**Background**

A hotel group is inviting tenders for a delivery robot that brings drinks, chargers and snacks from the front desk to guest rooms, rides the lifts alone, and scents or disinfects corridors between runs. Night staff now make these trips. The robot travels on wheels and has closed, locked room for the goods and a screen for the guest.

**Goals**

- Carry 15 kg in at least 28 litres.
- Travel at 1.2 m/s, run 7 hours on a charge and recharge unattended within 2 hours.
- Open and shut the goods space by itself, with at most 15 N at the closing edge.
- Hold at least 0.4 litre of scent or disinfectant.
- Let staff push the robot away when its battery is flat.

**Constraints**

- Envelope at most 550 mm wide, 650 mm long and 850 mm high. It must turn round inside an 800 mm circle in an occupied lift.
- At most 50 kg empty, for a two-person lift.
- The buildings have 25 mm square door sills, 35 mm lift gaps and service ramps of up to 20 degrees, on carpet, concrete and smooth tile. The robot must cross them loaded and hold on the ramps without power.
- It must never drive down a stair.
- Parked, it must not tip when a guest pushes the screen backward with 100 N.
- Emergency stop to ISO 13850. Dry indoor floors, IP20.
- 400 robots a year. Works cost at most EUR 6,000 each; all tooling together at most EUR 80,000.
- The maker is a mid-sized robot builder with its own assembly hall and small machine shop. Its regular suppliers cover castings, mouldings, sheet metal, extrusions, turned and milled parts, formed plastics, rubber, springs, electronics and surface treatment.

# The design

## What the building asks of the wheels

I design for 40 kg empty and keep 5 kg for growth. On 20 degrees, 55 kg pulls back with 55 × 9.81 × sin 20° = 185 N. On two 165 mm wheels that is 7.6 N m each, 8.3 N m with the growth and 9.0 N m at the 50 kg limit. At 1.2 m/s the wheels turn at 139 rpm.

A square 25 mm sill stops a 75 mm castor: the edge pushes back 2.8 times as hard as it lifts. A 35 mm gap crossed squarely is harmless, since the castor sinks only 4.3 mm.

## Turning in a lift, staying on a ramp

| Question | Options | Decision |
|---|---|---|
| Drive axle | at the rear; in the middle | Middle. An axle 230 mm further back needs a circle of about 1,060 mm; this one needs 690 mm |
| Motors | gear motors inboard; motors in the wheels | In the wheels. At 550 mm width, two braked gear motors of about 170 mm leave some 100 mm for a 130 mm battery |
| Drive wheel mounting | rigid; sprung; on a rocker with the rear castor | Rocker |
| Goods | two stacked bays; one | One. A second would bring the height to about 1,080 mm |

With rigid wheels, the drive wheels hang about 36 mm in the air at the foot of a 20 degree ramp. Springs alone would keep them down, but payload would add nothing to their grip. On the rocker, pinned 134 mm behind the drive axle and 96 mm ahead of the castor swivel, the tyre takes 96/230 of the pin's load. A 15 kg payload thus adds about 41 N to the two tyres.

At the ramp's foot the front castors stand 64 mm up and 310 mm ahead of the pins, which turns the rocker by 11.7 degrees. It may droop 12 degrees and rise 9.

A 50 N damped gas strut, 101 mm from each pin, presses the drive wheel down. Its stroke is 50 mm, of which the swing uses about 37. Parked or without power it locks, so a push on the screen meets a firm base.

## Getting over a sill

A polyethylene wedge under the nose meets a 25 mm sill about 16 mm before the trailing castors do, on a 25 degree slope. Just after reversing they still point forward and would reach it first, so they need some travel to swing round. Its keel is 14 mm above the floor, so the castors still climb 14 mm. Behind, an acetal runner beside each rear castor rises at 15 degrees and leaves 8 mm.

The 165 mm drive wheels climb the full 25 mm. From a standstill that needs a grip just over 1, so the robot takes sills with a run-up of about 0.4 m/s.

## Torque and force, axis by axis

| Axis | Needs | Has |
|---|---|---|
| Drive wheel | 7.6 to 9.0 N m on the ramp | 8 N m rated, 16 peak |
| Wheel brake | the same, standing | 10 N m, spring-applied |
| Door | 2.3 N m to squeeze the seal | 3.5 N m motor, clutch slipping at 3 N m |

The wheel's fixed axle is 16 mm thick, with flats 14 mm across, clamped 54 mm inboard of the tyre's middle. If one wheel takes the whole laden weight, 540 N × 54 mm gives 29 N m and about 88 N/mm². A factor of 2.5 for sills makes that 220 N/mm², which the motor's maker must confirm for this axle.

Tipped back, each rear castor takes 270 N at up to 118 mm from the pin. The locked strut answers with 270 × 118/101 = 315 N, of the 1,500 N it can hold. The pin sees under 600 N; with a factor of 2.5 for sills I design it for 1,500 N.

## A door without a visible hinge

The door covers the bay's side. Behind it 24 mm of flat wall remain at deck level; ahead of it, 96 mm. So it hinges in front, on two goosenecks of 114 mm radius that reach round the doorway's edge. Two guards keep goods out of their sweep.

The slip clutch limits the force at the closing edge to 3 N m / 0.30 m = 10 N. A sprung, bevelled bolt locks the door without power, and a key at the back draws it.

## Seeing suitcases and stairs

A lidar on the roof would look over luggage. I put it in a slot between base and deck, where it sees some 230 degrees ahead. Two floor rangers see a stair 0.93 m ahead. Stopping takes 0.42 m at 0.7 s from full speed, about 0.6 m with the delay. Five cliff sensors guard the edges, and astern the robot keeps to 0.25 m/s.

One contact of the stop button brakes the motors; the other then drops the drive relay, and the brakes fall in. This is a controlled stop followed by power removal.

## Materials and processes at 400 a year

Nine large covers as injection mouldings, at a rough EUR 30,000 a mould, would cost EUR 270,000. The tooling limit rules that out, so they are vacuum-formed and trimmed.

| Pieces | Material | Process | What it asks of the shape |
|---|---|---|---|
| Covers, spill tray | ABS, 3 mm | forming, routing | leaning walls, round corners, openings cut later |
| Wedge | HDPE, 3 mm | forming | sloping sides |
| Bottom plate | steel S235, 4.76 mm | laser, tapping, powder coat | flat; steel bumper carrier welded on |
| Deck | aluminium 6061, 6.35 mm | laser, tapping, powder coat | flat |
| Side frames, bay walls, top frame | aluminium 5052, 2.28 and 3.04 mm | laser, brake | bend radius equal to thickness |
| Carriers, pivot blocks, grip bar | aluminium 6061 | milling | few clampings |
| Uprights, posts | aluminium 6061 | turned bar | tapped ends |
| Pivot pins | stainless 303 | turned, ground | plain cylinder, tapped ends |
| Oval inserts, fixing blocks | PC, ABS | injection moulding | draft, even walls; 2,400 and 3,200 a year |
| Lights | acrylic | laser | flat |
| Door seal, rim | foam, EPDM | die cutting | flat |

The bottom plate is steel because its weight lies low. The deck is aluminium: in steel of the same thickness it would weigh about 7 kg more and, with the growth, break the 50 kg limit.

## Bought units and their leads

I buy the hub motors with brakes, castors, struts, servo driver, computer, display, lidar, sensors, door motor, clutch, bolt and atomiser. The battery holds 25.9 V × 25 Ah = 648 Wh; at 74 W that is 8.75 hours. I count on it losing a fifth in use, which leaves 518 Wh and 7.0 hours. At a steady 15 A the dock fills it in 100 minutes.

Leads rise behind the bay through grommets in the deck. Motor and brake leads have a bow for the rocker's swing. The door's leads follow the lower gooseneck, so they twist beside the shaft. A sprung pull knob at the back draws both brake levers by sheathed wires. In front of it stands a fixed grip bar: the palm pushes the robot there, while the fingers squeeze the knob toward it. Let go, the knob springs home and the wheel brakes fall in; one that latched would let the robot run off on a ramp.

## Built from the plate upward

Uprights, rockers, wheels and castors go on the bottom plate, then the base cover, lidar and deck. The battery enters from below. Bay, boards, door side and top frame follow, then the outer covers, and the grip bar comes last.

For service, the battery drops out after four screws. Lidar and camera come down with the wedge off. Boards and driver lie behind the rear cover, which comes off once the grip bar is unscrewed. The base cover is one piece, so changing it means lifting off the upper body.

## Check against the brief

The model that follows doesn't yet hold the castor brakes, what hangs on them, the softer tread and the stop button's yellow background called for below. These and the question about sills must be settled before its release.

| Target | Verdict |
|---|---|
| 15 kg, 28 litres | Volume met: about 32 litres with both shelves in. Load to be tested |
| 1.2 m/s | Met: 139 of 200 rpm |
| 7 h run | To be tested: by calculation 8.75 h with a new battery and 7.0 h once it has lost a fifth, when a 20 Ah pack would last only 5.6 h. That leaves nothing in hand for what the castor brakes draw: with them the pack must grow, and the dock's current with it, which adds weight |
| 2 h charge | To be tested: 100 min at a steady 15 A, to which the taper near full adds |
| 15 N at closing edge | Met for a steady push: 10 N; the blow at first contact is to be tested. Nearer the hinge it rises, to 30 N at 100 mm |
| 0.4 litre | Met: 0.5 litre |
| Moved with flat battery | To be tested, on level floors only: the knob's 19 mm stroke turns both brake levers their full 15 degrees, and staff can hold it squeezed while they push. It must free the castor brakes too and let them all fall in when let go, which adds to its hand force; that force is to be tested |
| Envelope | Met: 477 × 576 × 730 mm |
| 800 mm circle | Met: 690 mm |
| 50 kg | To be weighed: 40 kg is a first estimate. A rough sum of the parts comes to nearly 46 kg, which is more than the growth allows for; the castor brakes and what they add to the pack come on top. If that passes 50 kg, plates and frames must be lightened |
| 20 degree ramp | Missed on smooth floors: loaded, it needs a grip of about 0.7 standing nose up, and 0.8 nose down or climbing over a sharp foot or crest; at 0.6 it holds only about 15 degrees. At the 50 kg limit, torque is an eighth above rated, so the motors' heat on a long climb is to be tested |
| 25 mm sill | Missed from a standstill; with a run-up, to be tested. Loaded, a 15 mm edge needs one too, as the wedge hardly meets it. I ask the buyer whether every sill leaves room for a run-up, and whether staff may help a robot stopped on one |
| 35 mm gap | To be tested; crossed squarely, the castor sinks 4.3 mm, but turned along the gap its 25 mm wheel would drop in, so the controller takes the robot straight across, from far enough ahead for the castors to swing round, and lets it neither turn nor reverse on the gap |
| Stairs | To be tested; sight exceeds stopping distance by 0.3 m |
| 100 N at the screen | Met by calculation, with the centre of mass over the drive axle: 392 N × 0.208 m / 0.695 m = 117 N. A centre of mass 30 mm further back would use up the margin, so this is to be confirmed by weighing. While driving, about 50 N lifts the nose, and uphill less, so except at sills and the ends of a ramp the controller locks the struts as soon as the inertial sensor feels it rise; how fast is to be tested |
| ISO 13850 | To be assessed: the stop circuit, with its single drive relay, must be shown to reach at least PL c. The red button also needs a yellow background, which isn't in the model yet |
| IP20, dry floors | To be tested; the base is open round the wheels |
| Cost and tooling | Not costed. Formed covers, laser-cut frames and bought drives serve them, but all parts, assembly and tools must be priced against EUR 6,000 a robot and EUR 80,000 of tooling before release |

The downhill shortfall comes from the front castors, only 176 mm ahead of the axle. They stay there, because the wedge must reach a sill before they do and has only 16 mm in hand. A laden robot sliding down a tiled ramp could hurt someone, so all four castors must get spring-applied brakes on wheel and swivel, freed together with the drive wheels': with every wheel held, 20 degrees ask a grip of tan 20° = 0.36. They must be worked through the swivel pin, since a lead to the wheel would wind up, and the travel stops above the rear castors must make way; whether such a castor is sold in this size is to be checked. To drive there, the tyres need a softer tread that grips tile at 0.9, as 0.8 would leave nothing in hand; this is to be tested.

design.py (build123d, millimetres) builds the pieces and their assembly, and ends with product, the parts list, where each made piece names the folder of its shop programs. Its other words: bodies: what moves as one, the first standing still; joins: how the copies of a body hold; joints: a tree, each at 0 in the pose drawn; stops: copies that meet at the end of a range; loops: pins that close a linkage; couples: gears, screws, belts and cables; rolls: how it runs on the floor; cables: drawn only; order: each copy with the way it comes from, and how far; show: about six seconds of the product at work; along: threaded on before the wire is fixed; carries: the load of its use; yearly: how many are made in a year; spec: the ratings, loads, sizes and flows of such a product; drives: what moves each axis; tools: tool points with their payload. Part 1 of 4:

FILE: design.py
"""Hotel delivery robot: two braked hub wheels on gas-sprung rockers, four castors, a lidar slot and one cargo bay behind a powered side door."""

import functools
import math

from build123d import *


# ---- Skin. The front faces -y, the cargo door -x; the drive wheels stand on y = 0.
WALL = 3  # all formed covers
SEAM = 0.4  # each cover stands back so far from a seam
GLUE_LINE = 0.1
CUT_R = 1.8  # inside corners of routed openings
LEAN = 2  # sides and front lean in
REAR_LEAN = 8  # the tail covers the rear castors
SEAM_LEAN = 4  # the seams beside the front panel and the rear cover
SIDE_X, FRONT_Y, REAR_Y = 224, -264.5, 314  # the three walls, carried down to the floor
SKIRT_Z, BASE_TOP, WAIST_Z, DECK_TOP = 76, 160, 204, 215
CORNER_R = 58
ROOF_R, ROOF_APEX = 2050, (274, 709)  # the roof is one arc
RAIL_X = 161  # where the grey bevel begins
BEVEL_DEEP = 24  # the seam between grey and white bevel, inside the side wall
BROW_Z = 600
# Outlines from the side: front edge at the deck and at BROW_Z, drop under the roof, rear edge at the same heights, front and rear radius
MIDDLE = (*(FRONT_Y + z * math.tan(math.radians(LEAN)) for z in (DECK_TOP, BROW_Z)), 0, *(REAR_Y - z * math.tan(math.radians(REAR_LEAN)) for z in (DECK_TOP, BROW_Z)), 45, 25)
SHOULDER = (-243, -216, 23, 230, 203, 42, 25)
FLANK = (-200, -175, 49, 198, 171, 35, 30)
SLOT_END, NOSE = -64, (50, -138)  # the V behind the lidar
BULGE_PROUD, BULGE_FOOT, BULGE_FACE, BULGE_BLEND = 17, 88, 58, 14
PANEL_TOP, PANEL_TOP_X, PANEL_SHOULDER = 580, 159, 557
PANEL_LOW, PANEL_LOW_X, PANEL_EAR = 231, 164, 258
REAR_SEAM, REAR_MITRE = 554, 0.53
BAR = (270, 16)  # light bar in the front panel
GUIDE_X, GUIDE_W, GUIDE_DEEP, GUIDE_ENDS = 142.5, 10, 11, (584, 186)  # light strips in the rails: z of the front end, y of the rear end
TIP = (13, 554, 1.2)  # the rails run out on the front panel: width, lowest z, height
SCREEN_SLOPE, SCREEN_AT = 20.5, (-11, 662.5)
GLASS, LCD, LCD_SHIFT = (228, 188, 2), (210, 160, 20), 6
LEDGE_Z, WELL_X, WELL_DRAFT = 626, 121, 10
OVAL, OVAL_PITCH, OVAL_Z, EYE_D = (50, 22), 65, 605, 18
OVAL_FIELD = (256, 31, 0.8)
STOP_AT = (-107, 146)
WINDOW, WINDOW_Z = (47, 16), 127
LIDAR_Y, LIDAR_D, LIDAR_TOP, LIDAR_BASE, LIDAR_HOLES = -188, 45, 202, (56, 54, 41), 44
LIDAR_HOLE, LIDAR_PLATE = (62, 58), (112, 84, 1)
DOOR = [(-104, 225, 45), (174, 225, 45), (148, 604, 45), (-60, 566, 45)]  # on the side wall
CROWN = [(-34, 284, 30), (136, 284, 30), (120, 552, 30), (-18, 532, 30)]
CROWN_H, DOOR_LIP, DOOR_GAP, DOOR_BORDER = 14, 4, 2.2, 5
DOOR_SWEEP = 1.5  # more gap at the front edge, which swings forward as it opens
DOOR_LIGHT = (272, 548)
STRIP = (250, 4.5, 2)  # LED strip behind each light
GRILLE_AT, GRILLE_RINGS, GRILLE_PITCH, GRILLE_D = (72, 385), 5, 6.4, 2.2
RIM_W, RIM_H, RIM_PROUD = 9, 3, 1
BUMPER_END, BUMPER_OUT, BUMPER_IN, BUMPER_H = -98, 8, 6, 11
SKID_LOW, SKID_KEEL, SKID_TOP = 14, (35, -182, -158), (66, -248, -138)  # half width, front and rear y
SKID_KNEE = (-212, 28)  # below it a 25 mm sill meets a slope of 25 degrees
SKID_FLANGE, SKID_SCREWS = (14, 4), [(s * 74, y) for s in (-1, 1) for y in (-225, -160)]

# ---- Chassis
PLATE_T, DECK_T, SHEET, THIN, STRAP_T = 4.76, 6.35, 3.04, 2.28, 1.9
PLATE_Z, DECK_Z = SKIRT_Z - PLATE_T, DECK_TOP - DECK_T
WHEEL_D, WHEEL_W, WHEEL_X, HUB_D, HUB_OUT = 165, 46, 180, 104, 44
AXLE_Z = WHEEL_D / 2
AXLE_D, AXLE_FLATS, AXLE_IN = 16, 14, 94
BRAKE_D, BRAKE_X, BRAKE_LEAD = 94, (-51, -30), 20  # inboard of the tyre's middle; the leads leave so many degrees above astern
LEVER_L, LEVER_EYE, LEVER_TURN, STAY_Y = 78, 72, 15, 50  # the brake's hand release; the sheath of its pull wire ends at STAY_Y
STATOR_TEETH, MAGNETS = 27, 30
# On each side a rocker shares its load between drive wheel and rear castor, so that the tyre's grip grows with the payload.
ROCKER_X, PIVOT = 106, (134, 56)
DROOP, BUMP = 12, 9  # degrees: the drive wheels follow the foot and the crest of a ramp
PIVOT_D, PIVOT_PLAY, PIVOT_WASHER = 12, 0.03, (18, 1.6)
PIVOT_BLOCK, PIVOT_BLOCK_Y, PIVOT_GAP, PIVOT_HOLES = (82, 66, 32), PIVOT[0] - 4, (42.3, PIVOT[0] + 22), (64, 48)  # the gap: its width, and the y of its end
CARRIER_W, CARRIER_LEG, CARRIER_KNEE, CARRIER_R = 40, 52, 54, 16
CLAMP_GAP, CLAMP_PLAY, CAP_T, CAP_HOLES, CAP_THREAD = 0.3, 0.1, 9.53, (24, 34), 14
BEAM_T, BEAM_HOLES, BEAM_HOLES_Y = 9.53, (24, 54), 111  # the castor arm
# A gas strut on each rocker presses the drive wheel down and damps the swing. Without current it locks, and the body stands on all four castors.
STRUT_Y, STRUT_D, STRUT_ROD, STRUT_TUBE, STRUT_STROKE = (36, 212), 19, 8, 100, 50  # y: its pins on the castor arm and under the deck
STRUT_PIN, STRUT_EYE, STRUT_NECK, STRUT_HEAD = 6, (14, 10), 14, (22, 32)
SHOE, SHOE_HOLES, SHOE_H = (38, 26, 5), 28, 20  # a clevis at each end
# A runner beside each rear castor slides it up a sill, and leaves it the last RUNNER_LOW to climb.
RUNNER_X, RUNNER_T, RUNNER_LOW, RUNNER_TIP = 36, 12, 8, (29, 36)  # the tips' lower and upper edge
RUNNER_ENDS, RUNNER_KEEL, RUNNER_NECK, RUNNER_SHOULDER = (140, 282), (220, 240), (202, 250), 44
RUNNER_SCREWS_Y, RUNNER_THREAD = (210, 242), 18
CONTACT_PAD, PAD_IN, PAD_HOLES = (118, 48, 6), 4, (100, 28)  # the pad's back lies PAD_IN inside the rear wall
PILLAR_W, PILLAR_FOOT, PILLAR_HEAD = 20, 282, 262  # the two pillars behind the pad: y of their screws in bottom plate and deck
POST_L, STOP_D, STOP_H = 60, 16, 16  # the travel stops hang from the deck
UPRIGHT_D, END_THREAD, DECK_SINK = 15.875, 15, 13.44
CLINCH_HOLE = {4: 5.4, 6: 8.7}  # for self-clinching nuts M4 and M6
UPRIGHTS = [(s * x, y) for x, y in ((45, -119), (104, -82), (160, 120), (54, 152)) for s in (-1, 1)]
CASTORS = [(s * x, y) for x, y in ((139, -176), (ROCKER_X, 230)) for s in (-1, 1)]
CASTOR_D, CASTOR_W, CASTOR_H, CASTOR_TRAIL = 75, 25, 100, 22
CASTOR_PLATE, CASTOR_HOLES, CASTOR_WELLS = (77, 67, 2.5), (61.5, 51.5), (100, 100, 126, 126)
BRIDGE_W, BRIDGE_SPAN, BRIDGE_L, BRIDGE_FOOT, BRIDGE_HOLES = 80, 102, 146, 52, (32, 130)
BATTERY, BATTERY_Y, BATTERY_SOCKET, PAD_T = (130, 144, 78), -34, (46, 50), 3
BATTERY_WAY = (133, 147)  # the pack drops out through the bottom plate
LID, LID_HOLES = (162, 154), (150, 110)
STRAP_W, STRAP_HOLES, STRAP_LIP, STRAP_PLAY = 60, (40, BATTERY[1] + 27), (40, 16), 0.5
DRIVER, DRIVER_Z, DRIVER_HOLES, DRIVER_PLUGS = (97, 150, 31), 445, (70, 140), (-39, 20)  # on the back of the bay
MOTOR_LEAD, LEAD_CLIP, LEAD_CLIP_WALL, LEAD_CLIP_EYE = 7, 108, 1, 11
SHELF_Z, SHELF_Y, SHELF_SPAN, SHELF_HOLES = BASE_TOP - WALL - LIDAR_BASE[2], (-241, -157), 76, (100, 56)  # the lidar's bracket
LIDAR_WAY = (41, -242, -149)  # it drops out under the skid: half width, front and rear y
CAMERA, CAMERA_Y, CAMERA_HOLES = (70, 20, 22), -236, 45
CLIFFS = [*[(s * x, y) for x, y in ((188, -223), (183, 216)) for s in (-1, 1)], (0, 282)]  # outside the castors all round
CLIFF, CLIFF_SCREW, CLIFF_Z = (14, 16, 14), 13, PLATE_Z - 2
BACKING, BACKING_END = (RIM_W - BUMPER_IN, 11.112), -112  # flat bar behind the safety edge
DOCK_EYE_Z, DOCK_EYE_HOLE = 180, 16.5
CONTACT, CONTACT_Z, CONTACT_PITCH, CONTACT_HOLES, SLEEVE_HOLE = (80, 10, 6), 136, 24, 56, 7.2
BLOCK, BLOCK_HOLE, BLOCK_BOSS = (23, 24, 28), 16, (10, 7)
SIDE_BLOCK_Y, FRONT_BLOCK_X, PANEL_BLOCK_X = 125, 84, 120

# ---- Upper frame
FRAME_IN = 6  # the side frames' outer face, inside the side wall
FRAME_TOP = 575
CEILING = FRAME_TOP - SHEET
FLANGE = 25
FOOT_X, FOOT_Y, HEAD_X, HEAD_Y = 186, (-184, 184), 180, (-112, 15, 135)
BAY_Y = (-92, 152)
WALL_FLANGE_X, WALL_SCREWS_X, WALL_FEET_X, WALL_SCREW_OUT = 165, (-140, 0, 140), (-122, 20, 122), 16
GUARD, GUARD_Z, GUARD_FLANGE, GUARD_SCREWS_X = (-64, -28), (270, 466), 23, (-172, -92)  # two boxes round the goosenecks; the doorway is clear between them
DOORWAY = [(-87, 243, 32), (146, 243, 32), (136, 550, 32), (-49, 550, 32)]
SEAL_W, SEAL_T = 4, 4  # open-cell polyurethane of 3 kPa at most, against dust: 2.3 N m squeezes it to 3, and the bolt enters at a tenth of that
BUFFERS = [(158, 290), (154, 430)]
STUD_SEAT, STUD_PLATE, STUD_COLLAR, SHORT_STUD, LONG_STUD, ARM_STUD, ARM_STUD_HEAD = 3, 1.2, 9, 10, 12, 20, 23
SHELL_STUDS = [(-140, 234), (-110, 530), (179, 300), (164, 515)]
HATCH_STUDS = [(-40, 280), (120, 280), (-20, 530), (110, 530)]
PANEL_STUDS, LIP_LOW, SOCKET_D = [(s * 110, 551) for s in (-1, 1)], 539, 10
ROOF_STUDS = [(s * 90, -170) for s in (-1, 1)]
PROP_AT = (STOP_AT[0], STOP_AT[1] - 24)
REAR_SCREW_X, REAR_SCREWS_Z, LIP_X = 120, (232, 547, 561), 156
RAIL_SCREWS = [(s * 100, 262) for s in (-1, 1)]
PEG_X, PEG_LEVELS, PEG_D, PEG_L, PEG_COLLAR = (-130, 160), (300, 340, 380, 420), 6, 32, (12, 4)
DIVIDER, DIVIDER_AT, DIVIDER_LEVELS = (360, 238, 5), (16, 31), PEG_LEVELS[1::2]  # from wall to wall
TRAY_X, TRAY_H, TRAY_GAP, TRAY_DRAFT, TRAY_Y = (172, 206), 22, 0.5, 8, 38  # half length at floor and rim
SERVICE, SERVICE_AT = (110, 220), (85, 372)
SCENT_AT, SCENT_HOLES, MIST_OUTLET = (85, -175), 116, (38, 33)
TANK_H, FILLER_AT, FILLER_D = 225, (-152, 490), 20
COMPUTER, COMPUTER_Y, COMPUTER_HOLES = (150, 120, 45), 95, (164, 90)
GROMMET_D, DECK_WAYS, TOP_WAYS = 24, [(-28, 200), (28, 200), (20, 234), (-160, 206), (160, 206)], [(-30, 192), (80, 192), (120, 190), (-30, -140), (130, -150)]
BUMPER_WAY, BUMPER_WAY_D, SPEAKER_WAY_D = (190, -105), 9, 16
DECK_CLIPS, TOP_CLIPS, CLIP_RISE = [(0, y) for y in (-10, 110)], [(104, y) for y in (-40, 20)], 10
POWER_BOARD, POWER_AT = (170, 100), (-60, 315)  # on the back of the bay: x, z
POWER_PROPS = [(-10, 2), (12, 45)]  # two more posts take the push on its sockets and fuses
CONTROL_BOARD, CONTROL_AT = (120, 90), (95, 315)
BOARD_T, BOARD_EDGE, BOARD_UP = 1.6, 5, 10
POWER_PLUGS = {"battery": (2, -38), "drives": (-44, -38), "charger": (42, -38), "stop": (-46, 41), "computer": (-24, 41), "fan": (-6, 41), "switch": (48, 41),
               "controller": (-76, 20), "hand release": (-62, 41), "lift": (64, 41), "release": (78, -20), "brake 1": (78, 16), "brake 2": (78, -2)}
CONTROL_PLUGS = {"supply": (52, 14), "bolt": (52, -14), "drives": (42, -37), "cliff 1": (28, -37), "cliff 2": (16, -37), "cliff 3": (4, -37), "bumper": (-7, -37), "dock": (-18, -37),
                 "door": (-52, -16), "atomiser": (-52, 0), "lights": (-52, 16), "struts": (-52, 29),
                 "release": (42, 37), "computer": (28, 37), "sonars": (12, 37), "rear sonars": (-4, 37), "shut": (-20, 37), "open": (-34, 37)}
FAN_Z, FAN_HOLES, VENT_Z, VENT = 450, 50, 262, (44, 4, 8)  # slot length, width, pitch
CONTROLS_Z, CONTROLS_LOW = 518, 498  # they sit in the top frame's rear lip, and the rear cover comes off over them
CONTROLS_X, CONTROL_HOLE = (-102, -66, 120, -138), 21.5  # power button, release button, nozzle, key lock
KNOB_D, KNOB_PULL, KNOB_WIRES = 36, 19, 6  # the hand release, in the middle
GRIP, GRIP_X, GRIP_L = (100, 22, 6.35), 40, 54  # the bar toward which it is squeezed, and its two posts
SPLITTER, SPLITTER_AT, SPLITTER_PITCH = (40, 28, 10), (-10, -196), 12  # the lights' sockets, under the top frame behind the front panel
REAR_OVALS = [(s * 120, 270) for s in (-1, 1)]

# ---- Door drive, on the door side's wall: x runs inward from its outer face
HINGE, DOOR_OPENS = (36, -156), 100
ARM_T, ARM_R, ARM_W, ARM_HUB, ARM_Z = 9.53, 114, 12, 11, (250, 477)
ARM_FOOT, ARM_STUDS = 12, (136, 216)
SHAFT_D, SHAFT_Z, PIN_D = 7.938, (242, 513), 3
LUG_Y, LUG_X, LUG_SCREWS = (-174, -120), 72, [(y, z) for y in (-167, -130) for z in (275, 462)]
LUG_Z = (ARM_Z[0] - 1, ARM_Z[1] + ARM_T + 1.3)  # the lugs' inner faces
CLUTCH_Z, CLUTCH_PIN = 528, 24.5
SENSOR_R, SENSOR_LEAD, SENSOR_GAP = 26, 11, 0.6  # the arm's edge reaches each switch 2 degrees before the end
OPEN_STOP, OPEN_STOPS = (15, 20), [(-106, z + ARM_T / 2) for z in ARM_Z]
TIE_ANGLES = (20, 60)
GEARBOX, GEARBOX_Z, GEARBOX_HOLES = (58, 40, 33), 532, [(x, y) for x in (-13, 35) for y in (-15, 15)]
MOTOR_BRACKET_W, MOTOR_SCREWS = 48, [(y, 509) for y in (-166, -141)]  # they go in from outside the frame
BOLT_AT, BOLT_D, BOLT_THROW, BOLT_HOLES = (30, 378), 10, 10, 40
BOLT_BITE, BOLT_BEVEL = 6, 40
KEEPER_Y, KEEPER_SLOT, KEEPER_STUDS = 138, (14, 16), [(y, BOLT_AT[1] + s * 14) for y in (98, 126) for s in (-1, 1)]

LOW = (Align.CENTER, Align.CENTER, Align.MIN)
HIGH = (Align.CENTER, Align.CENTER, Align.MAX)
UP, DOWN = (0, 0, 1), (0, 0, -1)


def tan(degrees):
    return math.tan(math.radians(degrees))


def polar(r, degrees):
    return r * math.cos(math.radians(degrees)), r * math.sin(math.radians(degrees))


def side_x(z, inside=0):
    return SIDE_X - z * tan(LEAN) - inside / math.cos(math.radians(LEAN))


def front_y(z, inside=0):
    return FRONT_Y + z * tan(LEAN) + inside / math.cos(math.radians(LEAN))


def rear_y(z, inside=0):
    return REAR_Y - z * tan(REAR_LEAN) - inside / math.cos(math.radians(REAR_LEAN))


def roof_z(y, drop=0):
    return ROOF_APEX[1] - ROOF_R + math.sqrt((ROOF_R - drop) ** 2 - (y - ROOF_APEX[0]) ** 2)


def side(s):
    """Places what is drawn on an upright side wall, whose outer face is x = 0; s is -1 on the door side."""
    return Pos(s * SIDE_X, 0, 0) * Rot(0, -s * LEAN, 0)


def on_side(s, y, z, inside=0):
    """A place on a side wall, with z pointing outward and x upward."""
    return side(s) * Location(Plane((-s * inside, y, z), UP, (s, 0, 0)))


def on_front(x, z, inside=0):
    """A place on the front wall, with z pointing outward and y upward."""
    return Pos(x, front_y(z), z) * Rot(90 - LEAN, 0, 0) * Pos(0, 0, -inside)


def on_rear(x, z, inside=0):
    return Pos(x, rear_y(z), z) * Rot(0, 0, 180) * Rot(90 - REAR_LEAN, 0, 0) * Pos(0, 0, -inside)


def at(point, way=UP):
    return Location(Plane(point, z_dir=way))


def level(place, y, z):
    """How high the point lies on a leaning place."""
    return (place.inverse() * Pos(0, y, z)).position.Y


def grid(size, centre=(0, 0)):
    return [(centre[0] + i * size[0] / 2, centre[1] + j * size[1] / 2) for i in (-1, 1) for j in (-1, 1)]


FLIP = Rot(180, 0, 0)
ON_SCREEN = Pos(0, *SCREEN_AT) * Rot(SCREEN_SLOPE, 0, 0)
ON_ROOF = Pos(*STOP_AT, roof_z(STOP_AT[1])) * Rot(math.degrees(math.asin((ROOF_APEX[0] - STOP_AT[1]) / ROOF_R)), 0, 0)
FRONT_FOOT = Pos(0, SHOULDER[0] - SEAM, DECK_TOP) * Rot(90 - SEAM_LEAN, 0, 0)  # front panel and sill are sawn off at this plane
REAR_FOOT = Pos(0, SHOULDER[3] + 2 * SEAM, DECK_TOP) * Rot(0, 0, 180) * Rot(90 - SEAM_LEAN, 0, 0)
OVALS = [(k - 1.5) * OVAL_PITCH for k in range(4)]
CONTACT_SCREWS = grid((CONTACT_HOLES, CONTACT_PITCH))
CONTACT_PLACE = on_rear(0, CONTACT_Z, PAD_IN)


def rounded(points):
    """A flat outline through (x, y) or (x, y, corner radius)."""
    face = Face(Wire.make_polygon([(p[0], p[1], 0) for p in points]))
    for p in points:
        if len(p) > 2 and p[2]:
            face = face.fillet_2d(p[2], [face.vertices().sort_by_distance((p[0], p[1], 0))[0]])
    return face if face.normal_at().Z > 0 else -face


def both_sides(half):
    """The points of a symmetric outline, from those of its +x half."""
    return [*half, *[(-p[0], *p[1:]) for p in reversed(half)]]


def oblong(x0, x1, y0, y1, r=0):
    return rounded([(x0, y0, r), (x1, y0, r), (x1, y1, r), (x0, y1, r)])


def grown(face, by):
    wire = face.outer_wire().offset_2d(by)
    return Face(wire) if Face(wire).normal_at().Z > 0 else -Face(wire)


def prism(outline, plane, start, end):
    """The outline, laid on the plane and drawn along its normal from start to end."""
    return [Solid.extrude(plane.offset(start) * face, plane.z_dir * (end - start)) for face in outline.faces()]


def bent(points, t):
    """The section of bent sheet: the points follow one face, the metal lies to their left, bends have a radius of t inside."""
    path = [Vector(p) for p in points]
    ways = [(b - a).normalized() for a, b in zip(path, path[1:])]
    near, far = [], []
    for p, a, b in zip(path, [ways[0], *ways], [*ways, ways[-1]]):
        q = p + Vector(-(a + b).Y, (a + b).X) * (t / (1 + a.dot(b)))
        turn = a.cross(b).Z
        radii = (0, 0) if abs(turn) < 1e-6 else (2 * t, t) if turn > 0 else (t, 2 * t)
        near.append((p.X, p.Y, radii[0]))
        far.append((q.X, q.Y, radii[1]))
    return rounded(near + far[::-1])


def hat(span, height, length, t):
    """A bridge of sheet that stands on two feet: span and height are measured inside."""
    return bent([(-length / 2, 0), (-span / 2, 0), (-span / 2, height), (span / 2, height), (span / 2, 0), (length / 2, 0)], t)


def bores(places, d, reach):
    """Holes along the z of each place, reaching so far to both sides."""
    return [p * Solid.make_cylinder(d / 2, 2 * reach, Plane.XY.offset(-reach)) for p in places]


def turned(points, axis=Axis.Z):
    """A ring or shaft through (radius, z) about z, or through (x, radius) about x."""
    return Solid.revolve((Plane.XZ if axis == Axis.Z else Plane.XY) * rounded(points), 360, axis)


# ================= Covers =================
def flank_outline(front_low, front_high, drop, rear_low, rear_high, front_r, rear_r):
    edge = lambda low, high, z: Vector(low + (high - low) * (z - DECK_TOP) / (BROW_Z - DECK_TOP), z)
    corners = []
    for low, high in ((front_low, front_high), (rear_low, rear_high)):
        corners.append(edge(low, high, roof_z(edge(low, high, roof_z(high, drop)).X, drop)))
    with BuildSketch(mode=Mode.PRIVATE) as outline:
        with BuildLine():
            Polyline(corners[0], edge(front_low, front_high, BASE_TOP), edge(rear_low, rear_high, BASE_TOP), corners[1])
            ThreePointArc(corners[1], (0, roof_z(0, drop)), corners[0])
        make_face()
        fillet(outline.vertices().sort_by_distance(corners[1])[0], rear_r)
        fillet(outline.vertices().sort_by_distance(corners[0])[0], front_r)
    return outline.sketch_local


def beyond(near, far, times):
    return [a + (b - a) * times for a, b in zip(near, far)]


def under_bevel(near, far, widths, times, wall):
    """The outline of a bevel from near to far, so many times its width along, and a wall further in."""
    insets = [wall * math.hypot(1, (b - a) / w) for a, b, w in zip(near, far, widths)]
    inward = [*(v * s for v, s in zip(insets, (1, 1, 1, -1, -1))), -wall, -wall / 2]
    return flank_outline(*(v + step for v, step in zip(beyond(near, far, times), inward)))


@functools.cache
def flank_body(wall=0):
    """The left side shell as one solid, running on past its seam; with a wall, the room inside it."""
    sections = [Plane.YZ.offset(-deep) * under_bevel(FLANK, SHOULDER, [BEVEL_DEEP] * 5, deep / BEVEL_DEEP, wall) for deep in (1.6 * BEVEL_DEEP, wall)]
    with BuildPart(mode=Mode.PRIVATE) as flank:
        loft(sections, ruled=True)
        fillet(flank.faces().sort_by(Axis.X)[-1].edges().filter_by(lambda e: e.center().Z > WAIST_Z), 15 - wall)
    return flank.part


@functools.cache
def middle_body(wall=0, mitre=0.42):
    """Front, roof and rear between the side shells, running on past their seams; inside, the bevels begin so many walls further in."""
    widths = [side_x(z, BEVEL_DEEP) - RAIL_X for z in (DECK_TOP, BROW_Z, SCREEN_AT[1], DECK_TOP, BROW_Z)]
    end = Plane.YZ * under_bevel(MIDDLE, SHOULDER, widths, 2, wall)
    rail = Plane.YZ * flank_outline(*(v + wall * s for v, s in zip(MIDDLE, (1, 1, 1, -1, -1, -1, -1))))
    ends = [Pos(s * (2 * side_x(0, BEVEL_DEEP) - RAIL_X), 0, 0) * Rot(0, -2 * s * LEAN, 0) * end for s in (-1, 1)]
    rails = [Pos(s * (RAIL_X - mitre * wall), 0, 0) * rail for s in (-1, 1)]
    with BuildPart(mode=Mode.PRIVATE) as middle:
        loft([ends[0], *rails, ends[1]], ruled=True)
        fillet(middle.edges().filter_by(lambda e: abs(abs(e.center().X) - RAIL_X) < 2 and e.center().Z > WAIST_Z), 8 - wall)
    return middle.part


def well(grow):
    """The room between the rails, in which the screen lies."""
    y, z = SCREEN_AT[0], SCREEN_AT[1] - grow / math.cos(math.radians(SCREEN_SLOPE))
    ledge, high = LEDGE_Z - grow, z + 200 * tan(SCREEN_SLOPE)
    floor = rounded([(-300, ledge), (y - (z - ledge) / tan(SCREEN_SLOPE), ledge, 20 + grow), (y + 200, high), (-300, high)])
    across = rounded(both_sides([(WELL_X + grow / math.cos(math.radians(WELL_DRAFT)) + (h - LEDGE_Z) * tan(WELL_DRAFT), h) for h in (600, 720)]))
    with BuildPart(mode=Mode.PRIVATE) as room:
        add(prism(floor, Plane.YZ, -RAIL_X, RAIL_X))
        add(prism(across, Plane.XZ, -400, 400), mode=Mode.INTERSECT)
        fillet(room.edges().filter_by(lambda e: abs(e.center().X) > 100 and -290 < e.center().Y < 130 and e.center().Z < 715), 3 + grow)
    return room.part


@functools.cache
def head_body(wall=0):
    whole, room = middle_body(wall), well(wall)
    head = whole.cut(room)
    return head.solid().fillet(4 - wall, new_edges(whole, room, combined=head))


def seam_x(z):
    return side_x(z, BEVEL_DEEP + SEAM)


def front_seam(place, x, z, shift):
    """A point of a seam across the front, drawn on the place: on the front wall at x, or without x at the side seam."""
    if x is None:
        return seam_x(z), level(place, SHOULDER[0] + (z - DECK_TOP) * tan(SEAM_LEAN), z) + shift
    return x, level(place, front_y(z), z) + shift


def seam_corner(place, x, z, side_z, shift):
    """Where a level seam turns off toward the side seam: the corner, and a point on past the side seam."""
    corner = front_seam(place, x, z, shift)
    return (*corner, 12), beyond(corner, front_seam(place, None, side_z, shift), 1.8)


def between_seams(low, high):
    return rounded(both_sides([(seam_x(z), z) for z in (low, high)]))


def under_brow():
    """What the top cover leaves to the front panel, drawn on the brow."""
    return rounded(both_sides(seam_corner(on_front(0, OVAL_Z), PANEL_TOP_X, PANEL_TOP, PANEL_SHOULDER, SEAM)[::-1]))


def guide_slots(start, end):
    return Sketch([oblong(s * GUIDE_X - GUIDE_W / 2 - 0.05, s * GUIDE_X + GUIDE_W / 2 + 0.05, start, end, CUT_R) for s in (-1, 1)])


def screen_window():
    y = [(ON_SCREEN * Pos(0, LCD_SHIFT + s * (LCD[1] / 2 + 1.5), -WALL * (s > 0))).position.Y for s in (-1, 1)]
    return oblong(-LCD[0] / 2 - 1.5, LCD[0] / 2 + 1.5, *y, 3.2)


def obround(length, width):
    return Face(Wire([Edge.make_line((width / 2 - length / 2, -width / 2), (length / 2 - width / 2, -width / 2)),
                      Edge.make_three_point_arc((length / 2 - width / 2, -width / 2), (length / 2, 0), (length / 2 - width / 2, width / 2)),
                      Edge.make_line((length / 2 - width / 2, width / 2), (width / 2 - length / 2, width / 2)),
                      Edge.make_three_point_arc((width / 2 - length / 2, width / 2), (-length / 2, 0), (width / 2 - length / 2, -width / 2))]))


def disc(d, centre=(0, 0)):
    return Pos(*centre) * Face(Wire.make_circle(d / 2))


def oval_windows():
    return Sketch([Pos(x, 0) * obround(OVAL[0] + 0.4, OVAL[1] + 0.4) for x in OVALS])


STOP_HOLE = 16.6


def make_top_cover():
    outer, inner, brow = head_body(), head_body(WALL), Plane(on_front(0, OVAL_Z))
    with BuildPart() as cover:
        add(outer)
        add(prism(between_seams(REAR_SEAM + SEAM, 740), Plane.XZ, -300, 300), mode=Mode.INTERSECT)
        add(inner, mode=Mode.SUBTRACT)
        add(prism(under_brow(), brow, -60, 5), mode=Mode.SUBTRACT)
        add(prism(guide_slots(-300, GUIDE_ENDS[1]), Plane.XY, LEDGE_Z, 720), mode=Mode.SUBTRACT)
        add(prism(guide_slots(GUIDE_ENDS[0] - OVAL_Z, 100), brow, -40, 5), mode=Mode.SUBTRACT)
        add(prism(screen_window() + disc(STOP_HOLE, STOP_AT), Plane.XY, BROW_Z, 720), mode=Mode.SUBTRACT)
        add(prism(obround(*OVAL_FIELD[:2]), brow, -OVAL_FIELD[2], 5), mode=Mode.SUBTRACT)
        add(prism(oval_windows(), brow, -WALL - 1, 5), mode=Mode.SUBTRACT)
        add(bores([on_rear(s * REAR_SCREW_X, REAR_SCREWS_Z[2]) for s in (-1, 1)], 4.5, 6), mode=Mode.SUBTRACT)
    return cover.part


def side_shell_keep():
    """The lower edge steps up over the lidar slot."""
    return rounded([(-300, DECK_TOP + 1.2), (SLOT_END, DECK_TOP + 1.2, CUT_R), (SLOT_END, WAIST_Z + 1.2), (300, WAIST_Z + 1.2), (300, 740), (-300, 740)])


def door_outline(by=0):
    return grown(rounded(DOOR), by) if by else rounded(DOOR)


def door_opening():
    return grown(rounded([(y - DOOR_SWEEP * (y < 0), z, r) for y, z, r in DOOR]), 1 + DOOR_GAP)


@functools.cache
def plain_side_shell():
    outer, inner = flank_body(), flank_body(WALL)
    with BuildPart() as shell:
        add(outer)
        add(prism(side_shell_keep(), Plane.YZ, SEAM - BEVEL_DEEP, 5), mode=Mode.INTERSECT)
        add(inner, mode=Mode.SUBTRACT)
        add(prism(door_opening(), Plane.YZ, -10, 5), mode=Mode.SUBTRACT)
    return shell.part


def make_side_shell_right():
    return mirror(plain_side_shell(), Plane.YZ)


def filler_opening():
    return disc(FILLER_D + 2, FILLER_AT)


def make_side_shell_left():
    plain = plain_side_shell()
    with BuildPart() as shell:
        add(plain)
        add(prism(filler_opening(), Plane.YZ, -10, 5), mode=Mode.SUBTRACT)
    return shell.part


@functools.cache
def front_body(wall=0):
    """The front wall with the two tips in which the rails run out."""
    width, low, high = TIP
    tips = []
    for s in (-1, 1):
        place = on_front(s * GUIDE_X, low + 25, wall) * Rot(0, 0, 90)
        tips.append(Solid.make_loft([place * Pos(0, 0, h) * obround(50 - 5 * h - 0.4 * wall, width - 5 * h - 0.4 * wall).outer_wire() for h in (-0.5, high)], ruled=True))
    return middle_body(wall).fuse(*tips)


def front_panel_outline():
    top, shoulder = seam_corner(FRONT_FOOT, PANEL_TOP_X, PANEL_TOP, PANEL_SHOULDER, -SEAM)
    notch = [(BAR[0] / 2 + 0.05, top[1]), (BAR[0] / 2 + 0.05, top[1] - BAR[1], CUT_R)]
    return rounded(both_sides([*seam_corner(FRONT_FOOT, PANEL_LOW_X, PANEL_LOW, PANEL_EAR, SEAM), shoulder, top, *notch]))


def sill_outline():
    corner, ear = seam_corner(FRONT_FOOT, PANEL_LOW_X + SEAM, PANEL_LOW, PANEL_EAR - SEAM, -SEAM)
    return rounded(both_sides([(ear[0], SEAM), ear, corner]))


def lying(body, foot):
    """The body as it lies on the plane at which a cover is sawn off."""
    return foot.inverse() * body


def cut_from_front(outline):
    outer, inner = lying(front_body(), FRONT_FOOT), lying(front_body(WALL), FRONT_FOOT)
    with BuildPart() as panel:
        add(outer)
        add(prism(outline, Plane.XY, 0, 50), mode=Mode.INTERSECT)
        add(inner, mode=Mode.SUBTRACT)
    return panel.part


def make_front_panel():
    return cut_from_front(front_panel_outline())


def make_sill():
    return cut_from_front(sill_outline())


REAR_WALL = Plane(lying(on_rear(0, 0), REAR_FOOT))


def rear_openings():
    """Fan outlet, air inlets, two sonars, two push buttons, the scent nozzle, the key lock, the hand release and the posts of its grip bar."""
    length, width, pitch = VENT
    place = lambda x, z: Pos(-x, level(on_rear(0, 0), rear_y(z), z))
    slots = [place(0, FAN_Z + k * pitch) * obround(length - 4 * abs(k), width) for k in range(-2, 3)]
    slots += [place(x, VENT_Z + k * pitch) * obround(length, width) for x in (-60, 0, 60) for k in range(3)]
    slots += [place(*p) * obround(OVAL[0] + 0.4, OVAL[1] + 0.4) for p in REAR_OVALS]
    slots += [place(s * GRIP_X, CONTROLS_Z) * disc(UPRIGHT_D + 2) for s in (-1, 1)]
    return Sketch(slots + [place(x, CONTROLS_Z) * disc(CONTROL_HOLE) for x in CONTROLS_X] + [place(0, CONTROLS_Z) * disc(KNOB_D + 2)])


def rear_cover_outline():
    """Its lower and upper edge stay level round the bevels."""
    edges = []
    for z in (WAIST_Z + 3 * SEAM, REAR_SEAM - SEAM):
        corner, seam = ((x, level(on_rear(0, 0), y, z)) for x, y in ((RAIL_X, rear_y(z)), (seam_x(z), SHOULDER[3] - (z - DECK_TOP) * tan(SEAM_LEAN))))
        edges.append([(*corner, 12), beyond(corner, seam, 1.8)])
    return rounded(both_sides(edges[0] + edges[1][::-1]))


FAN_SCREWS = [on_rear(0, FAN_Z) * Pos(*p) for p in grid((FAN_HOLES, FAN_HOLES))]
CONTROLS = [on_rear(x, CONTROLS_Z, WALL) for x in (*CONTROLS_X, 0)]
GRIP_PLACES = [on_rear(s * GRIP_X, CONTROLS_Z, WALL) for s in (-1, 1)]
REAR_SCREWS = [on_rear(s * REAR_SCREW_X, z) for z in REAR_SCREWS_Z for s in (-1, 1)]
REAR_HOLES = [lying(p, REAR_FOOT) for p in REAR_SCREWS[:4] + FAN_SCREWS]


def make_rear_cover():
    outer, inner = lying(middle_body(), REAR_FOOT), lying(middle_body(WALL, REAR_MITRE), REAR_FOOT)
    with BuildPart() as cover:
        add(outer)
        add(prism(rear_cover_outline(), REAR_WALL, -80, 5), mode=Mode.INTERSECT)
        split(bisect_by=Plane.XY)
        add(inner, mode=Mode.SUBTRACT)
        add(prism(rear_openings(), REAR_WALL, -6, 6) + bores(REAR_HOLES, 4.5, 6), mode=Mode.SUBTRACT)
    return cover.part


def base_plan(z, inside=0):
    """The base from above: round corners in front, the body's bevels behind."""
    x, back = side_x(z), (DECK_TOP - z) * tan(SEAM_LEAN)
    plan = rounded(both_sides([(x, front_y(z), CORNER_R), (x, FLANK[3] + back, 15), (x - BEVEL_DEEP, SHOULDER[3] + back, 15), (RAIL_X, rear_y(z), 15)]))
    return grown(plan, -inside) if inside else plan


def bulge(inside):
    """The left wheel's bulge, on the upright side wall."""
    flare = (BULGE_FOOT - BULGE_FACE) / BULGE_PROUD
    arch = lambda x, r: Plane.YZ.offset(x) * rounded([(-r, 20), (r, 20), (r, AXLE_Z + r, r - 0.5), (-r, AXLE_Z + r, r - 0.5)])
    radius = lambda x: BULGE_FOOT - flare * x - inside * math.hypot(1, flare)
    with BuildPart(mode=Mode.PRIVATE) as swell:
        loft([arch(x, radius(x)) for x in (-8, BULGE_PROUD - inside)], ruled=True)
        fillet(swell.faces().sort_by(Axis.X)[-1].edges().filter_by(lambda e: e.center().Z > 30), 10 - inside)
    return swell.part


def lidar_slot(grow):
    def plan(z):
        back = (z - BASE_TOP) * tan(3)
        slant = (SLOT_END - NOSE[1]) / (side_x(BASE_TOP) - NOSE[0])
        vee = rounded(both_sides([(260, -320, 5), (260, NOSE[1] + slant * (260 - NOSE[0]) + back, 5), (NOSE[0], NOSE[1] + back, 30)]))
        return Pos(0, 0, z) * (grown(vee, grow) if grow else vee)

    with BuildPart(mode=Mode.PRIVATE) as slot:
        loft([plan(BASE_TOP - grow), plan(WAIST_Z + 30)], ruled=True)
        fillet(slot.faces().sort_by(Axis.Z)[0].edges(), 3 + grow)
    return slot.part


@functools.cache
def base_body(wall=0):
    whole = Solid.make_loft([Pos(0, 0, z) * base_plan(z, wall).outer_wire() for z in (SKIRT_Z - 10, WAIST_Z + 12)], ruled=True)
    slot, swell = lidar_slot(wall), side(1) * bulge(wall)
    base = whole.cut(slot)
    base = base.solid().fillet(6 - wall, new_edges(whole, slot, combined=base).filter_by(lambda e: e.center().Z < WAIST_Z))
    swells = [swell, swell.mirror(Plane.YZ)]
    swollen = base.fuse(*swells)
    return swollen.solid().fillet(BULGE_BLEND + wall, new_edges(base, *swells, combined=swollen).filter_by(lambda e: e.center().Z > SKIRT_Z - 9))


def lidar_opening():
    return oblong(-LIDAR_HOLE[0] / 2, LIDAR_HOLE[0] / 2, -LIDAR_HOLE[1] / 2, LIDAR_HOLE[1] / 2, CUT_R)


def base_window(play=0):
    return oblong(-WINDOW[0] / 2 - play, WINDOW[0] / 2 + play, -WINDOW[1] / 2 - play, WINDOW[1] / 2 + play, CUT_R + play)


def contact_pad_outline(play=0):
    return oblong(*(s * (v / 2 + play) for v in CONTACT_PAD[:2] for s in (-1, 1)), 6 + play)


def contact_window():
    return Pos(0, CONTACT_Z) * contact_pad_outline(1)


def make_base_cover():
    outer, inner = base_body(), base_body(WALL)
    with BuildPart() as cover:
        add(outer)
        add(prism(oblong(-300, 300, -300, REAR_Y), Plane.XY, SKIRT_Z + SEAM, WAIST_Z - SEAM), mode=Mode.INTERSECT)
        add(inner, mode=Mode.SUBTRACT)
        add(prism(Pos(0, LIDAR_Y) * lidar_opening(), Plane.XY, BASE_TOP - 5, BASE_TOP + 5), mode=Mode.SUBTRACT)
        add(prism(Pos(0, WINDOW_Z) * base_window(), Plane.XZ, 240, 280), mode=Mode.SUBTRACT)
        add(prism(contact_window(), Plane.XZ, -REAR_Y, 40 - REAR_Y) + bores([on_rear(0, DOCK_EYE_Z)], DOCK_EYE_HOLE, 6), mode=Mode.SUBTRACT)
    return cover.part


@functools.cache
def skin_body(wall=0):
    """The raised white skin of the left side's hatch."""
    edge, lip = 1 - DOOR_BORDER - wall, DOOR_LIP - 0.84 * wall
    sections = [Plane.YZ.offset(x) * door_outline(edge - x * tan(8)) for x in (-14, lip)] + [Plane.YZ.offset(CROWN_H - wall) * rounded(CROWN)]
    with BuildPart(mode=Mode.PRIVATE) as skin:
        loft(sections, ruled=True)
        fillet(skin.edges().filter_by(lambda e: abs(e.center().X - lip) < 0.01), 5 - wall)
        fillet(skin.faces().sort_by(Axis.X)[-1].edges(), 20 - wall)
    return skin.part


GRILLE = [GRILLE_AT] + [tuple(Vector(GRILLE_AT) + Vector(polar(k * GRILLE_PITCH, 60 * n / k)))[:2] for k in range(1, GRILLE_RINGS + 1) for n in range(6 * k)]


@functools.cache
def make_hatch_skin():
    outer, inner = skin_body(), skin_body(WALL)
    with BuildPart() as skin:
        add(outer)
        add(inner, mode=Mode.SUBTRACT)
        split(bisect_by=Plane.YZ.offset(GLUE_LINE))
        add(bores([at((CROWN_H, *p), (1, 0, 0)) for p in GRILLE], GRILLE_D, 5), mode=Mode.SUBTRACT)
    return skin.part


def make_door_skin():
    return mirror(make_hatch_skin(), Plane.YZ)


def door_light_outline(play):
    return (door_outline(1 + play) - door_outline(1 - DOOR_BORDER - play)) & oblong(-150, 0, DOOR_LIGHT[0] - play, DOOR_LIGHT[1] + play)


DOOR_WAY = (GRILLE_AT[0] - 45, GRILLE_AT[1] - 60)  # the speaker's lead leaves here
DOOR_STUDS = [(HINGE[1] + y, z + ARM_T / 2) for z in ARM_Z for y in ARM_STUDS]


def make_door_plate():
    """Backs the skin, and shows round it as the black border. The studs' heads are bonded under the skin; their collars pass through it and take the nuts' load."""
    with BuildPart() as plate:
        add(prism(door_outline(1) - door_light_outline(0.05) - disc(14, DOOR_WAY), Plane.YZ, -WALL, 0))
        add(bores([at((0, *p), (1, 0, 0)) for p in DOOR_STUDS + KEEPER_STUDS], STUD_COLLAR + 0.2, 5), mode=Mode.SUBTRACT)
    return plate.part


def make_door_light():
    with BuildPart() as light:
        add(prism(door_light_outline(0), Plane.YZ, -WALL, 0))
    return light.part


def rail_band(top, bottom):
    """The stretch of a rail that shines, between two depths."""
    outline = flank_outline(*MIDDLE).face()
    return ((grown(outline, -top) if top else outline) - grown(outline, -bottom)) & oblong(-300, GUIDE_ENDS[1] - CUT_R, GUIDE_ENDS[0] + CUT_R, 740)


def make_light_guide():
    """Opal acrylic, flush in the rail; an LED strip lights it from behind, from end to end."""
    band = rail_band(0, GUIDE_DEEP)
    with BuildPart() as guide:
        add(prism(band, Plane.YZ, -GUIDE_W / 2, GUIDE_W / 2))
    return guide.part


def make_light_bar():
    with BuildPart() as bar:
        with BuildSketch():
            RectangleRounded(BAR[0], BAR[1] - 0.1, CUT_R)
        extrude(amount=-WALL)
    return bar.part


def make_base_window():
    with BuildPart() as window:
        add(prism(base_window(-0.1), Plane.XY, -WALL, -1))
    return window.part


def make_lidar_plate():
    with BuildPart() as plate:
        with BuildSketch():
            RectangleRounded(*LIDAR_PLATE[:2], 2)
            add(lidar_opening(), mode=Mode.SUBTRACT)
        extrude(amount=LIDAR_PLATE[2])
    return plate.part


INSERT_WALL, INSERT_EARS = 1.6, (58, 12)
EYES = [(s * (OVAL[0] - OVAL[1]) / 2, 0) for s in (-1, 1)]


def oval_insert_room():
    """Hollow behind the oval's face."""
    size = [v - 2 * INSERT_WALL for v in OVAL]
    return Solid.make_loft([Pos(0, 0, z) * obround(size[0] + k, size[1] + k).outer_wire() for z, k in ((-WALL - INSERT_WALL, 0.16), (-INSERT_WALL, 0))], ruled=True)


def make_oval_insert():
    """Carries one sonar or floor ranger; its ears are bonded behind the cover."""
    with BuildPart() as insert:
        with BuildSketch(Plane.XY.offset(-WALL)):
            SlotOverall(*OVAL)
        extrude(amount=WALL, taper=1)
        with BuildSketch(Plane.XY.offset(-WALL)):
            SlotOverall(*OVAL)
            RectangleRounded(*INSERT_EARS, 2)
        extrude(amount=-INSERT_WALL)
        add(oval_insert_room(), mode=Mode.SUBTRACT)
        with Locations(*EYES):
            Hole(EYE_D / 2 + 0.1)
    return insert.part


def skirt_outline():
    """The base cover's lower edge, bulges and all."""
    x = side_x(SKIRT_Z)
    bulges = rounded(both_sides([(x - 5, -BULGE_FOOT - 9), (x + BULGE_PROUD, -BULGE_FACE, 10), (x + BULGE_PROUD, BULGE_FACE, 10), (x - 5, BULGE_FOOT + 9)]))
    return (base_plan(SKIRT_Z) + bulges).face()


def behind_bumper():
    return oblong(-300, 300, BUMPER_END + 1, REAR_Y)


def make_rim():
    """A rubbing strip, bonded flat under the bottom plate's black edge."""
    outline = skirt_outline()
    band = (outline - grown(outline, -RIM_W)) & behind_bumper()
    with BuildPart() as rim:
        add(prism(band, Plane.XY, -RIM_H, 0))
    return rim.part


def make_bumper():
    x, y = side_x(SKIRT_Z), front_y(SKIRT_Z)
    with BuildPart() as bumper:
        with BuildLine():
            FilletPolyline((x, BUMPER_END), (x, y), (-x, y), (-x, BUMPER_END), radius=CORNER_R)
        with BuildSketch(Plane.XZ.offset(-BUMPER_END)):
            add(rounded([(x - BUMPER_IN, 0), (x - BUMPER_IN, -BUMPER_H), (x + BUMPER_OUT, -BUMPER_H, 5.4), (x + BUMPER_OUT, 0, 5.4)]))
        sweep()
    return bumper.part


@functools.cache
def skid_body(wall=0):
    """The wedge under the nose, running on past its flange."""
    top = PLATE_Z + 20
    reach = lambda low, high: beyond(low, (high, PLATE_Z), (top - low[1]) / (PLATE_Z - low[1]))
    half, front, rear = ((v, SKID_LOW) for v in SKID_KEEL)
    along = rounded([reach(SKID_KNEE, SKID_TOP[1]), (*SKID_KNEE, 20), (*front, 20), (*rear, 8), reach(rear, SKID_TOP[2])])
    across = rounded(both_sides([beyond(half, reach(half, SKID_TOP[0]), k) for k in (-0.1, 1.1)]))
    with BuildPart(mode=Mode.PRIVATE) as skid:
        add(prism(grown(along, -wall) if wall else along, Plane.YZ, -100, 100))
        add(prism(grown(across, -wall) if wall else across, Plane.XZ, 0, 300), mode=Mode.INTERSECT)
        fillet(skid.edges().filter_by(lambda e: abs(e.center().X) > 1 and e.center().Z < PLATE_Z), 6 - wall)
    return skid.part


def make_skid():
    """Slippery polyethylene: it slides the nose up a sill that the castors cannot climb."""
    outer, inner = skid_body(), skid_body(WALL)
    x, front, rear = SKID_TOP
    with BuildPart() as skid:
        add(outer)
        add(prism(oblong(-x - SKID_FLANGE[0], x + SKID_FLANGE[0], front - SKID_FLANGE[1], rear + SKID_FLANGE[1]), Plane.XY, PLATE_Z - WALL, PLATE_Z))
        add(inner, mode=Mode.SUBTRACT)
        split(bisect_by=Plane.XY.offset(PLATE_Z), keep=Keep.BOTTOM)
        add(bores([Pos(*p, PLATE_Z) for p in SKID_SCREWS], 4.5, 5), mode=Mode.SUBTRACT)
    return skid.part


# ================= Chassis =================
BRIDGES = [Pos(x, y, SKIRT_Z) * Rot(0, 0, 180 * (x < 0)) for x, y in CASTORS[:2]]
BRIDGE_FEET = grid(BRIDGE_HOLES, ((BRIDGE_FOOT - BRIDGE_W) / 2, 0))
BRIDGE_SCREWS = [tuple((b * Pos(*p)).position)[:2] for b in BRIDGES for p in BRIDGE_FEET]
STRAP_SCREWS = grid(STRAP_HOLES, (0, BATTERY_Y))
PILLAR_FEET, PILLAR_HEADS = ([(s * PAD_HOLES[0] / 2, y) for s in (-1, 1)] for y in (PILLAR_FOOT, PILLAR_HEAD))
SHELF_SCREWS = grid(SHELF_HOLES, (0, sum(SHELF_Y) / 2))
CLIFF_SCREWS = [(x, y - math.copysign(CLIFF_SCREW, y)) for x, y in CLIFFS]
PIVOT_SCREWS = [p for s in (-1, 1) for p in grid(PIVOT_HOLES, (s * ROCKER_X, PIVOT_BLOCK_Y))]
BASE_BLOCKS = [Pos(s * side_x(SKIRT_Z, WALL), y, SKIRT_Z) * Rot(0, 0, 90 + 90 * s) for s in (-1, 1) for y in (-SIDE_BLOCK_Y, SIDE_BLOCK_Y)]
BASE_BLOCKS += [Pos(s * FRONT_BLOCK_X, front_y(SKIRT_Z, WALL), SKIRT_Z) * Rot(0, 0, 90) for s in (-1, 1)]
PANEL_BLOCKS = [Pos(s * PANEL_BLOCK_X, front_y(DECK_TOP, WALL), DECK_TOP) * Rot(0, 0, 90) for s in (-1, 1)]
WALL_SCREWS, WALL_FEET = ([(x, y + s * WALL_SCREW_OUT) for y, s in zip(BAY_Y, (-1, 1)) for x in row] for row in (WALL_SCREWS_X, WALL_FEET_X))
FOOT_SCREWS = [(s * FOOT_X, y) for s in (-1, 1) for y in FOOT_Y]
HEAD_SCREWS = [(s * HEAD_X, y) for s in (-1, 1) for y in HEAD_Y]
LID_SCREWS = grid(LID_HOLES, (0, BATTERY_Y))
SCENT_SCREWS = [(SCENT_AT[0] + s * SCENT_HOLES / 2, SCENT_AT[1]) for s in (-1, 1)]
COMPUTER_SCREWS = grid(COMPUTER_HOLES, (0, COMPUTER_Y))


def block_screws(blocks):
    return [tuple((b * Pos(BLOCK_HOLE, 0)).position)[:2] for b in blocks]


def drill(points, d):
    """Upright holes through the piece that is being built; a hole of a thread's size is tapped."""
    return [Solid.make_cylinder(d / 2, 1600, Plane((*p, -800))) for p in points]

def wheel_well(s):
    """Room for carrier, brake and its lever, tyre and hub cap, over the rocker's whole swing."""
    near, far, nose = ROCKER_X - CARRIER_W / 2 - 2, ROCKER_X + CARRIER_W / 2 + 2, -CARRIER_LEG / 2 - 13
    inner, outer, cap = WHEEL_X - WHEEL_W / 2 - 5, WHEEL_X + WHEEL_W / 2 + 4, WHEEL_X + HUB_OUT + 3
    tyre, hub = WHEEL_D / 2 + 8.5, HUB_D / 2 + 5
    corners = [(near, nose), (far - 5, nose), (far - 5, -tyre), (outer, -tyre), (outer, -hub), (cap, -hub), (cap, hub), (outer, hub), (outer, tyre),
               (inner, tyre), (inner, hub), (far, hub), (far, PIVOT_GAP[1]), (near, PIVOT_GAP[1])]
    return rounded([(s * x, y, 3) for x, y in corners])


def runner_way(s):
    """Opens into the rear castor's well."""
    return oblong(*sorted((s * (RUNNER_X - RUNNER_T / 2 - 3), s * ROCKER_X)), RUNNER_NECK[0] - 10, RUNNER_NECK[1] + 12, 3)


def make_bottom_plate():
    """Behind the bumper it reaches out under the base cover, and closes round the wheels."""
    outline = base_plan(SKIRT_Z, RIM_W) + (grown(skirt_outline(), -RIM_PROUD) & behind_bumper())
    with BuildPart() as plate:
        with BuildSketch(Plane.XY.offset(PLATE_Z)):
            add(outline)
            add([opening(s) for opening in (wheel_well, runner_way) for s in (-1, 1)], mode=Mode.SUBTRACT)
            add([oblong(-LIDAR_WAY[0], *LIDAR_WAY, 1), *[disc(d, p) for d, p in zip(CASTOR_WELLS, CASTORS)]], mode=Mode.SUBTRACT)
            with Locations((0, BATTERY_Y)):
                RectangleRounded(*BATTERY_WAY, 6, mode=Mode.SUBTRACT)
            with Locations(*CLIFFS):
                RectangleRounded(CLIFF[0] + 1, CLIFF[1] + 1, 2, mode=Mode.SUBTRACT)
        extrude(amount=PLATE_T)
        with Locations(*[(*p, SKIRT_Z) for p in PIVOT_SCREWS]):
            CounterSinkHole(3.3, DECK_SINK / 2, counter_sink_angle=90)  # the cones centre the pivot blocks
        add(drill(UPRIGHTS, 6.6) + drill([BUMPER_WAY], BUMPER_WAY_D) + drill(block_screws(BASE_BLOCKS) + PILLAR_FEET, 4.5), mode=Mode.SUBTRACT)
        add(drill(BRIDGE_SCREWS, 5) + drill(STRAP_SCREWS + LID_SCREWS + SHELF_SCREWS + SKID_SCREWS, 4) + drill(CLIFF_SCREWS, 3), mode=Mode.SUBTRACT)
    return plate.part


BACKING_IN = BUMPER_IN + BACKING[0] / 2
BACKING_X, BACKING_Y, BACKING_R = side_x(SKIRT_Z) - BACKING_IN, front_y(SKIRT_Z) + BACKING_IN, CORNER_R - BACKING_IN


def make_bumper_carrier():
    """Stitch-welded round the bottom plate's nose; it backs the safety edge over its whole height."""
    with BuildPart() as carrier:
        with BuildLine():
            FilletPolyline(*both_sides([(BACKING_X, BACKING_END), (BACKING_X, BACKING_Y)]), radius=BACKING_R)
        with BuildSketch(Plane.XZ.offset(-BACKING_END)):
            with Locations((BACKING_X, 0)):
                Rectangle(*BACKING)
        sweep()
    return carrier.part


def make_castor_bridge():
    """Its feet are cut back on the outer side, to pass the drive wheel."""
    section, foot = hat(BRIDGE_SPAN, CASTOR_H - SKIRT_Z, BRIDGE_L, SHEET), BRIDGE_FOOT - BRIDGE_W / 2
    with BuildPart() as bridge:
        add(prism(section, Plane.YZ, -BRIDGE_W / 2, BRIDGE_W / 2))
        add(prism(oblong(foot, BRIDGE_W, -10, 11, 2), Plane.XZ, -BRIDGE_L, BRIDGE_L), mode=Mode.SUBTRACT)
        add(drill(grid(CASTOR_HOLES), CLINCH_HOLE[6]) + drill(BRIDGE_FEET, 5.5), mode=Mode.SUBTRACT)
    return bridge.part


def make_battery_strap():
    """The lid's pad presses the pack up into it; its legs and two lips keep the pack from sliding."""
    top, half = BATTERY[2] + PAD_T - PLATE_T, BATTERY[0] / 2 + STRAP_PLAY
    section = hat(BATTERY[1] + 2 * STRAP_PLAY, top, STRAP_HOLES[1] + 11, STRAP_T)
    lips = bent([(-half, top - STRAP_LIP[1]), (-half, top), (half, top), (half, top - STRAP_LIP[1])], STRAP_T)
    with BuildPart() as strap:
        add(prism(section, Plane.YZ, -STRAP_W / 2, STRAP_W / 2))
        add(prism(lips, Plane.XZ, -STRAP_LIP[0] / 2, STRAP_LIP[0] / 2))
        add(drill(grid(STRAP_HOLES), 4.5), mode=Mode.SUBTRACT)
    return strap.part


def make_battery_pad():
    """Foam, drawn free: the lid squeezes it by a quarter."""
    with BuildPart() as pad:
        with BuildSketch():
            RectangleRounded(BATTERY[0] - 4, BATTERY[1] - 4, 6)
        extrude(amount=PAD_T + 1)
    return pad.part


CAMERA_SCREWS = [(s * CAMERA_HOLES / 2, CAMERA_Y) for s in (-1, 1)]
LIDAR_SCREWS = grid((LIDAR_HOLES, LIDAR_HOLES), (0, LIDAR_Y))


def make_lidar_bracket():
    """Its feet are screwed under the bottom plate: with the skid off, lidar and camera come out downward."""
    section = hat(SHELF_SPAN, SHELF_Z - PLATE_Z, SHELF_HOLES[0] + 12, STRAP_T)
    with BuildPart() as bracket:
        add(prism(section, Plane.XZ, -SHELF_Y[1], -SHELF_Y[0]))
        add(drill(SHELF_SCREWS, 4.5) + drill(CAMERA_SCREWS + LIDAR_SCREWS, 3.4), mode=Mode.SUBTRACT)
    return bracket.part


UPRIGHT_L = DECK_Z - SKIRT_Z
BUSH_SEAT, LEAD_IN = 14, 0.5
CARRIER_LOW, CARRIER_TOP = CLAMP_GAP - AXLE_FLATS / 2, CASTOR_H - AXLE_Z
BEAM_SCREWS = grid(BEAM_HOLES, (0, BEAM_HOLES_Y))
SHOE_SCREWS = [[(s * SHOE_HOLES / 2, y) for s in (-1, 1)] for y in STRUT_Y]
STRUT_PINS = [Vector(0, STRUT_Y[0], CASTOR_H + BEAM_T + SHOE_H), Vector(0, STRUT_Y[1], DECK_Z - SHOE_H)]
STRUT_L = (STRUT_PINS[1] - STRUT_PINS[0]).length


def on_rockers(points):
    return [(s * ROCKER_X + x, y) for s in (-1, 1) for x, y in points]


def stop_y(swing):
    """Where a travel stop's dome meets the castor arm, when the rocker has lifted its drive wheel by this angle."""
    arm, dome = CASTOR_H + BEAM_T + STOP_D / 2 - PIVOT[1], DECK_Z - POST_L - STOP_H + STOP_D / 2 - PIVOT[1]
    return PIVOT[0] + (arm - dome * math.cos(math.radians(swing))) / math.sin(math.radians(swing))


POSTS = [(s * ROCKER_X, stop_y(swing)) for s in (-1, 1) for swing in (BUMP, -DROOP)]


def tapped_ends(length):
    """M6 in both ends of a bar."""
    end = [(0, 0), (3, 0), (3, END_THREAD), (2.5, END_THREAD), (2.5, END_THREAD + 4), (0, END_THREAD + 4.9)]
    return [turned(end), turned([(r, length - z) for r, z in end])]


def tapped_bar(d, length):
    with BuildPart() as bar:
        Cylinder(d / 2, length, align=LOW)
        chamfer(bar.edges().filter_by(GeomType.CIRCLE), LEAD_IN)
        add(tapped_ends(length), mode=Mode.SUBTRACT)
    return bar.part


def make_post():
    return tapped_bar(UPRIGHT_D, POST_L)


def make_upright():
    return tapped_bar(UPRIGHT_D, UPRIGHT_L)


def make_pivot_pin():
    return tapped_bar(PIVOT_D - PIVOT_PLAY, PIVOT_BLOCK[0])


def blind_threads(places):
    """M6, along the z of each place."""
    return [p * turned([(0, 0), (3, 0), (3, CAP_THREAD), (2.5, CAP_THREAD), (2.5, CAP_THREAD + 4), (0, CAP_THREAD + 5)]) for p in places]
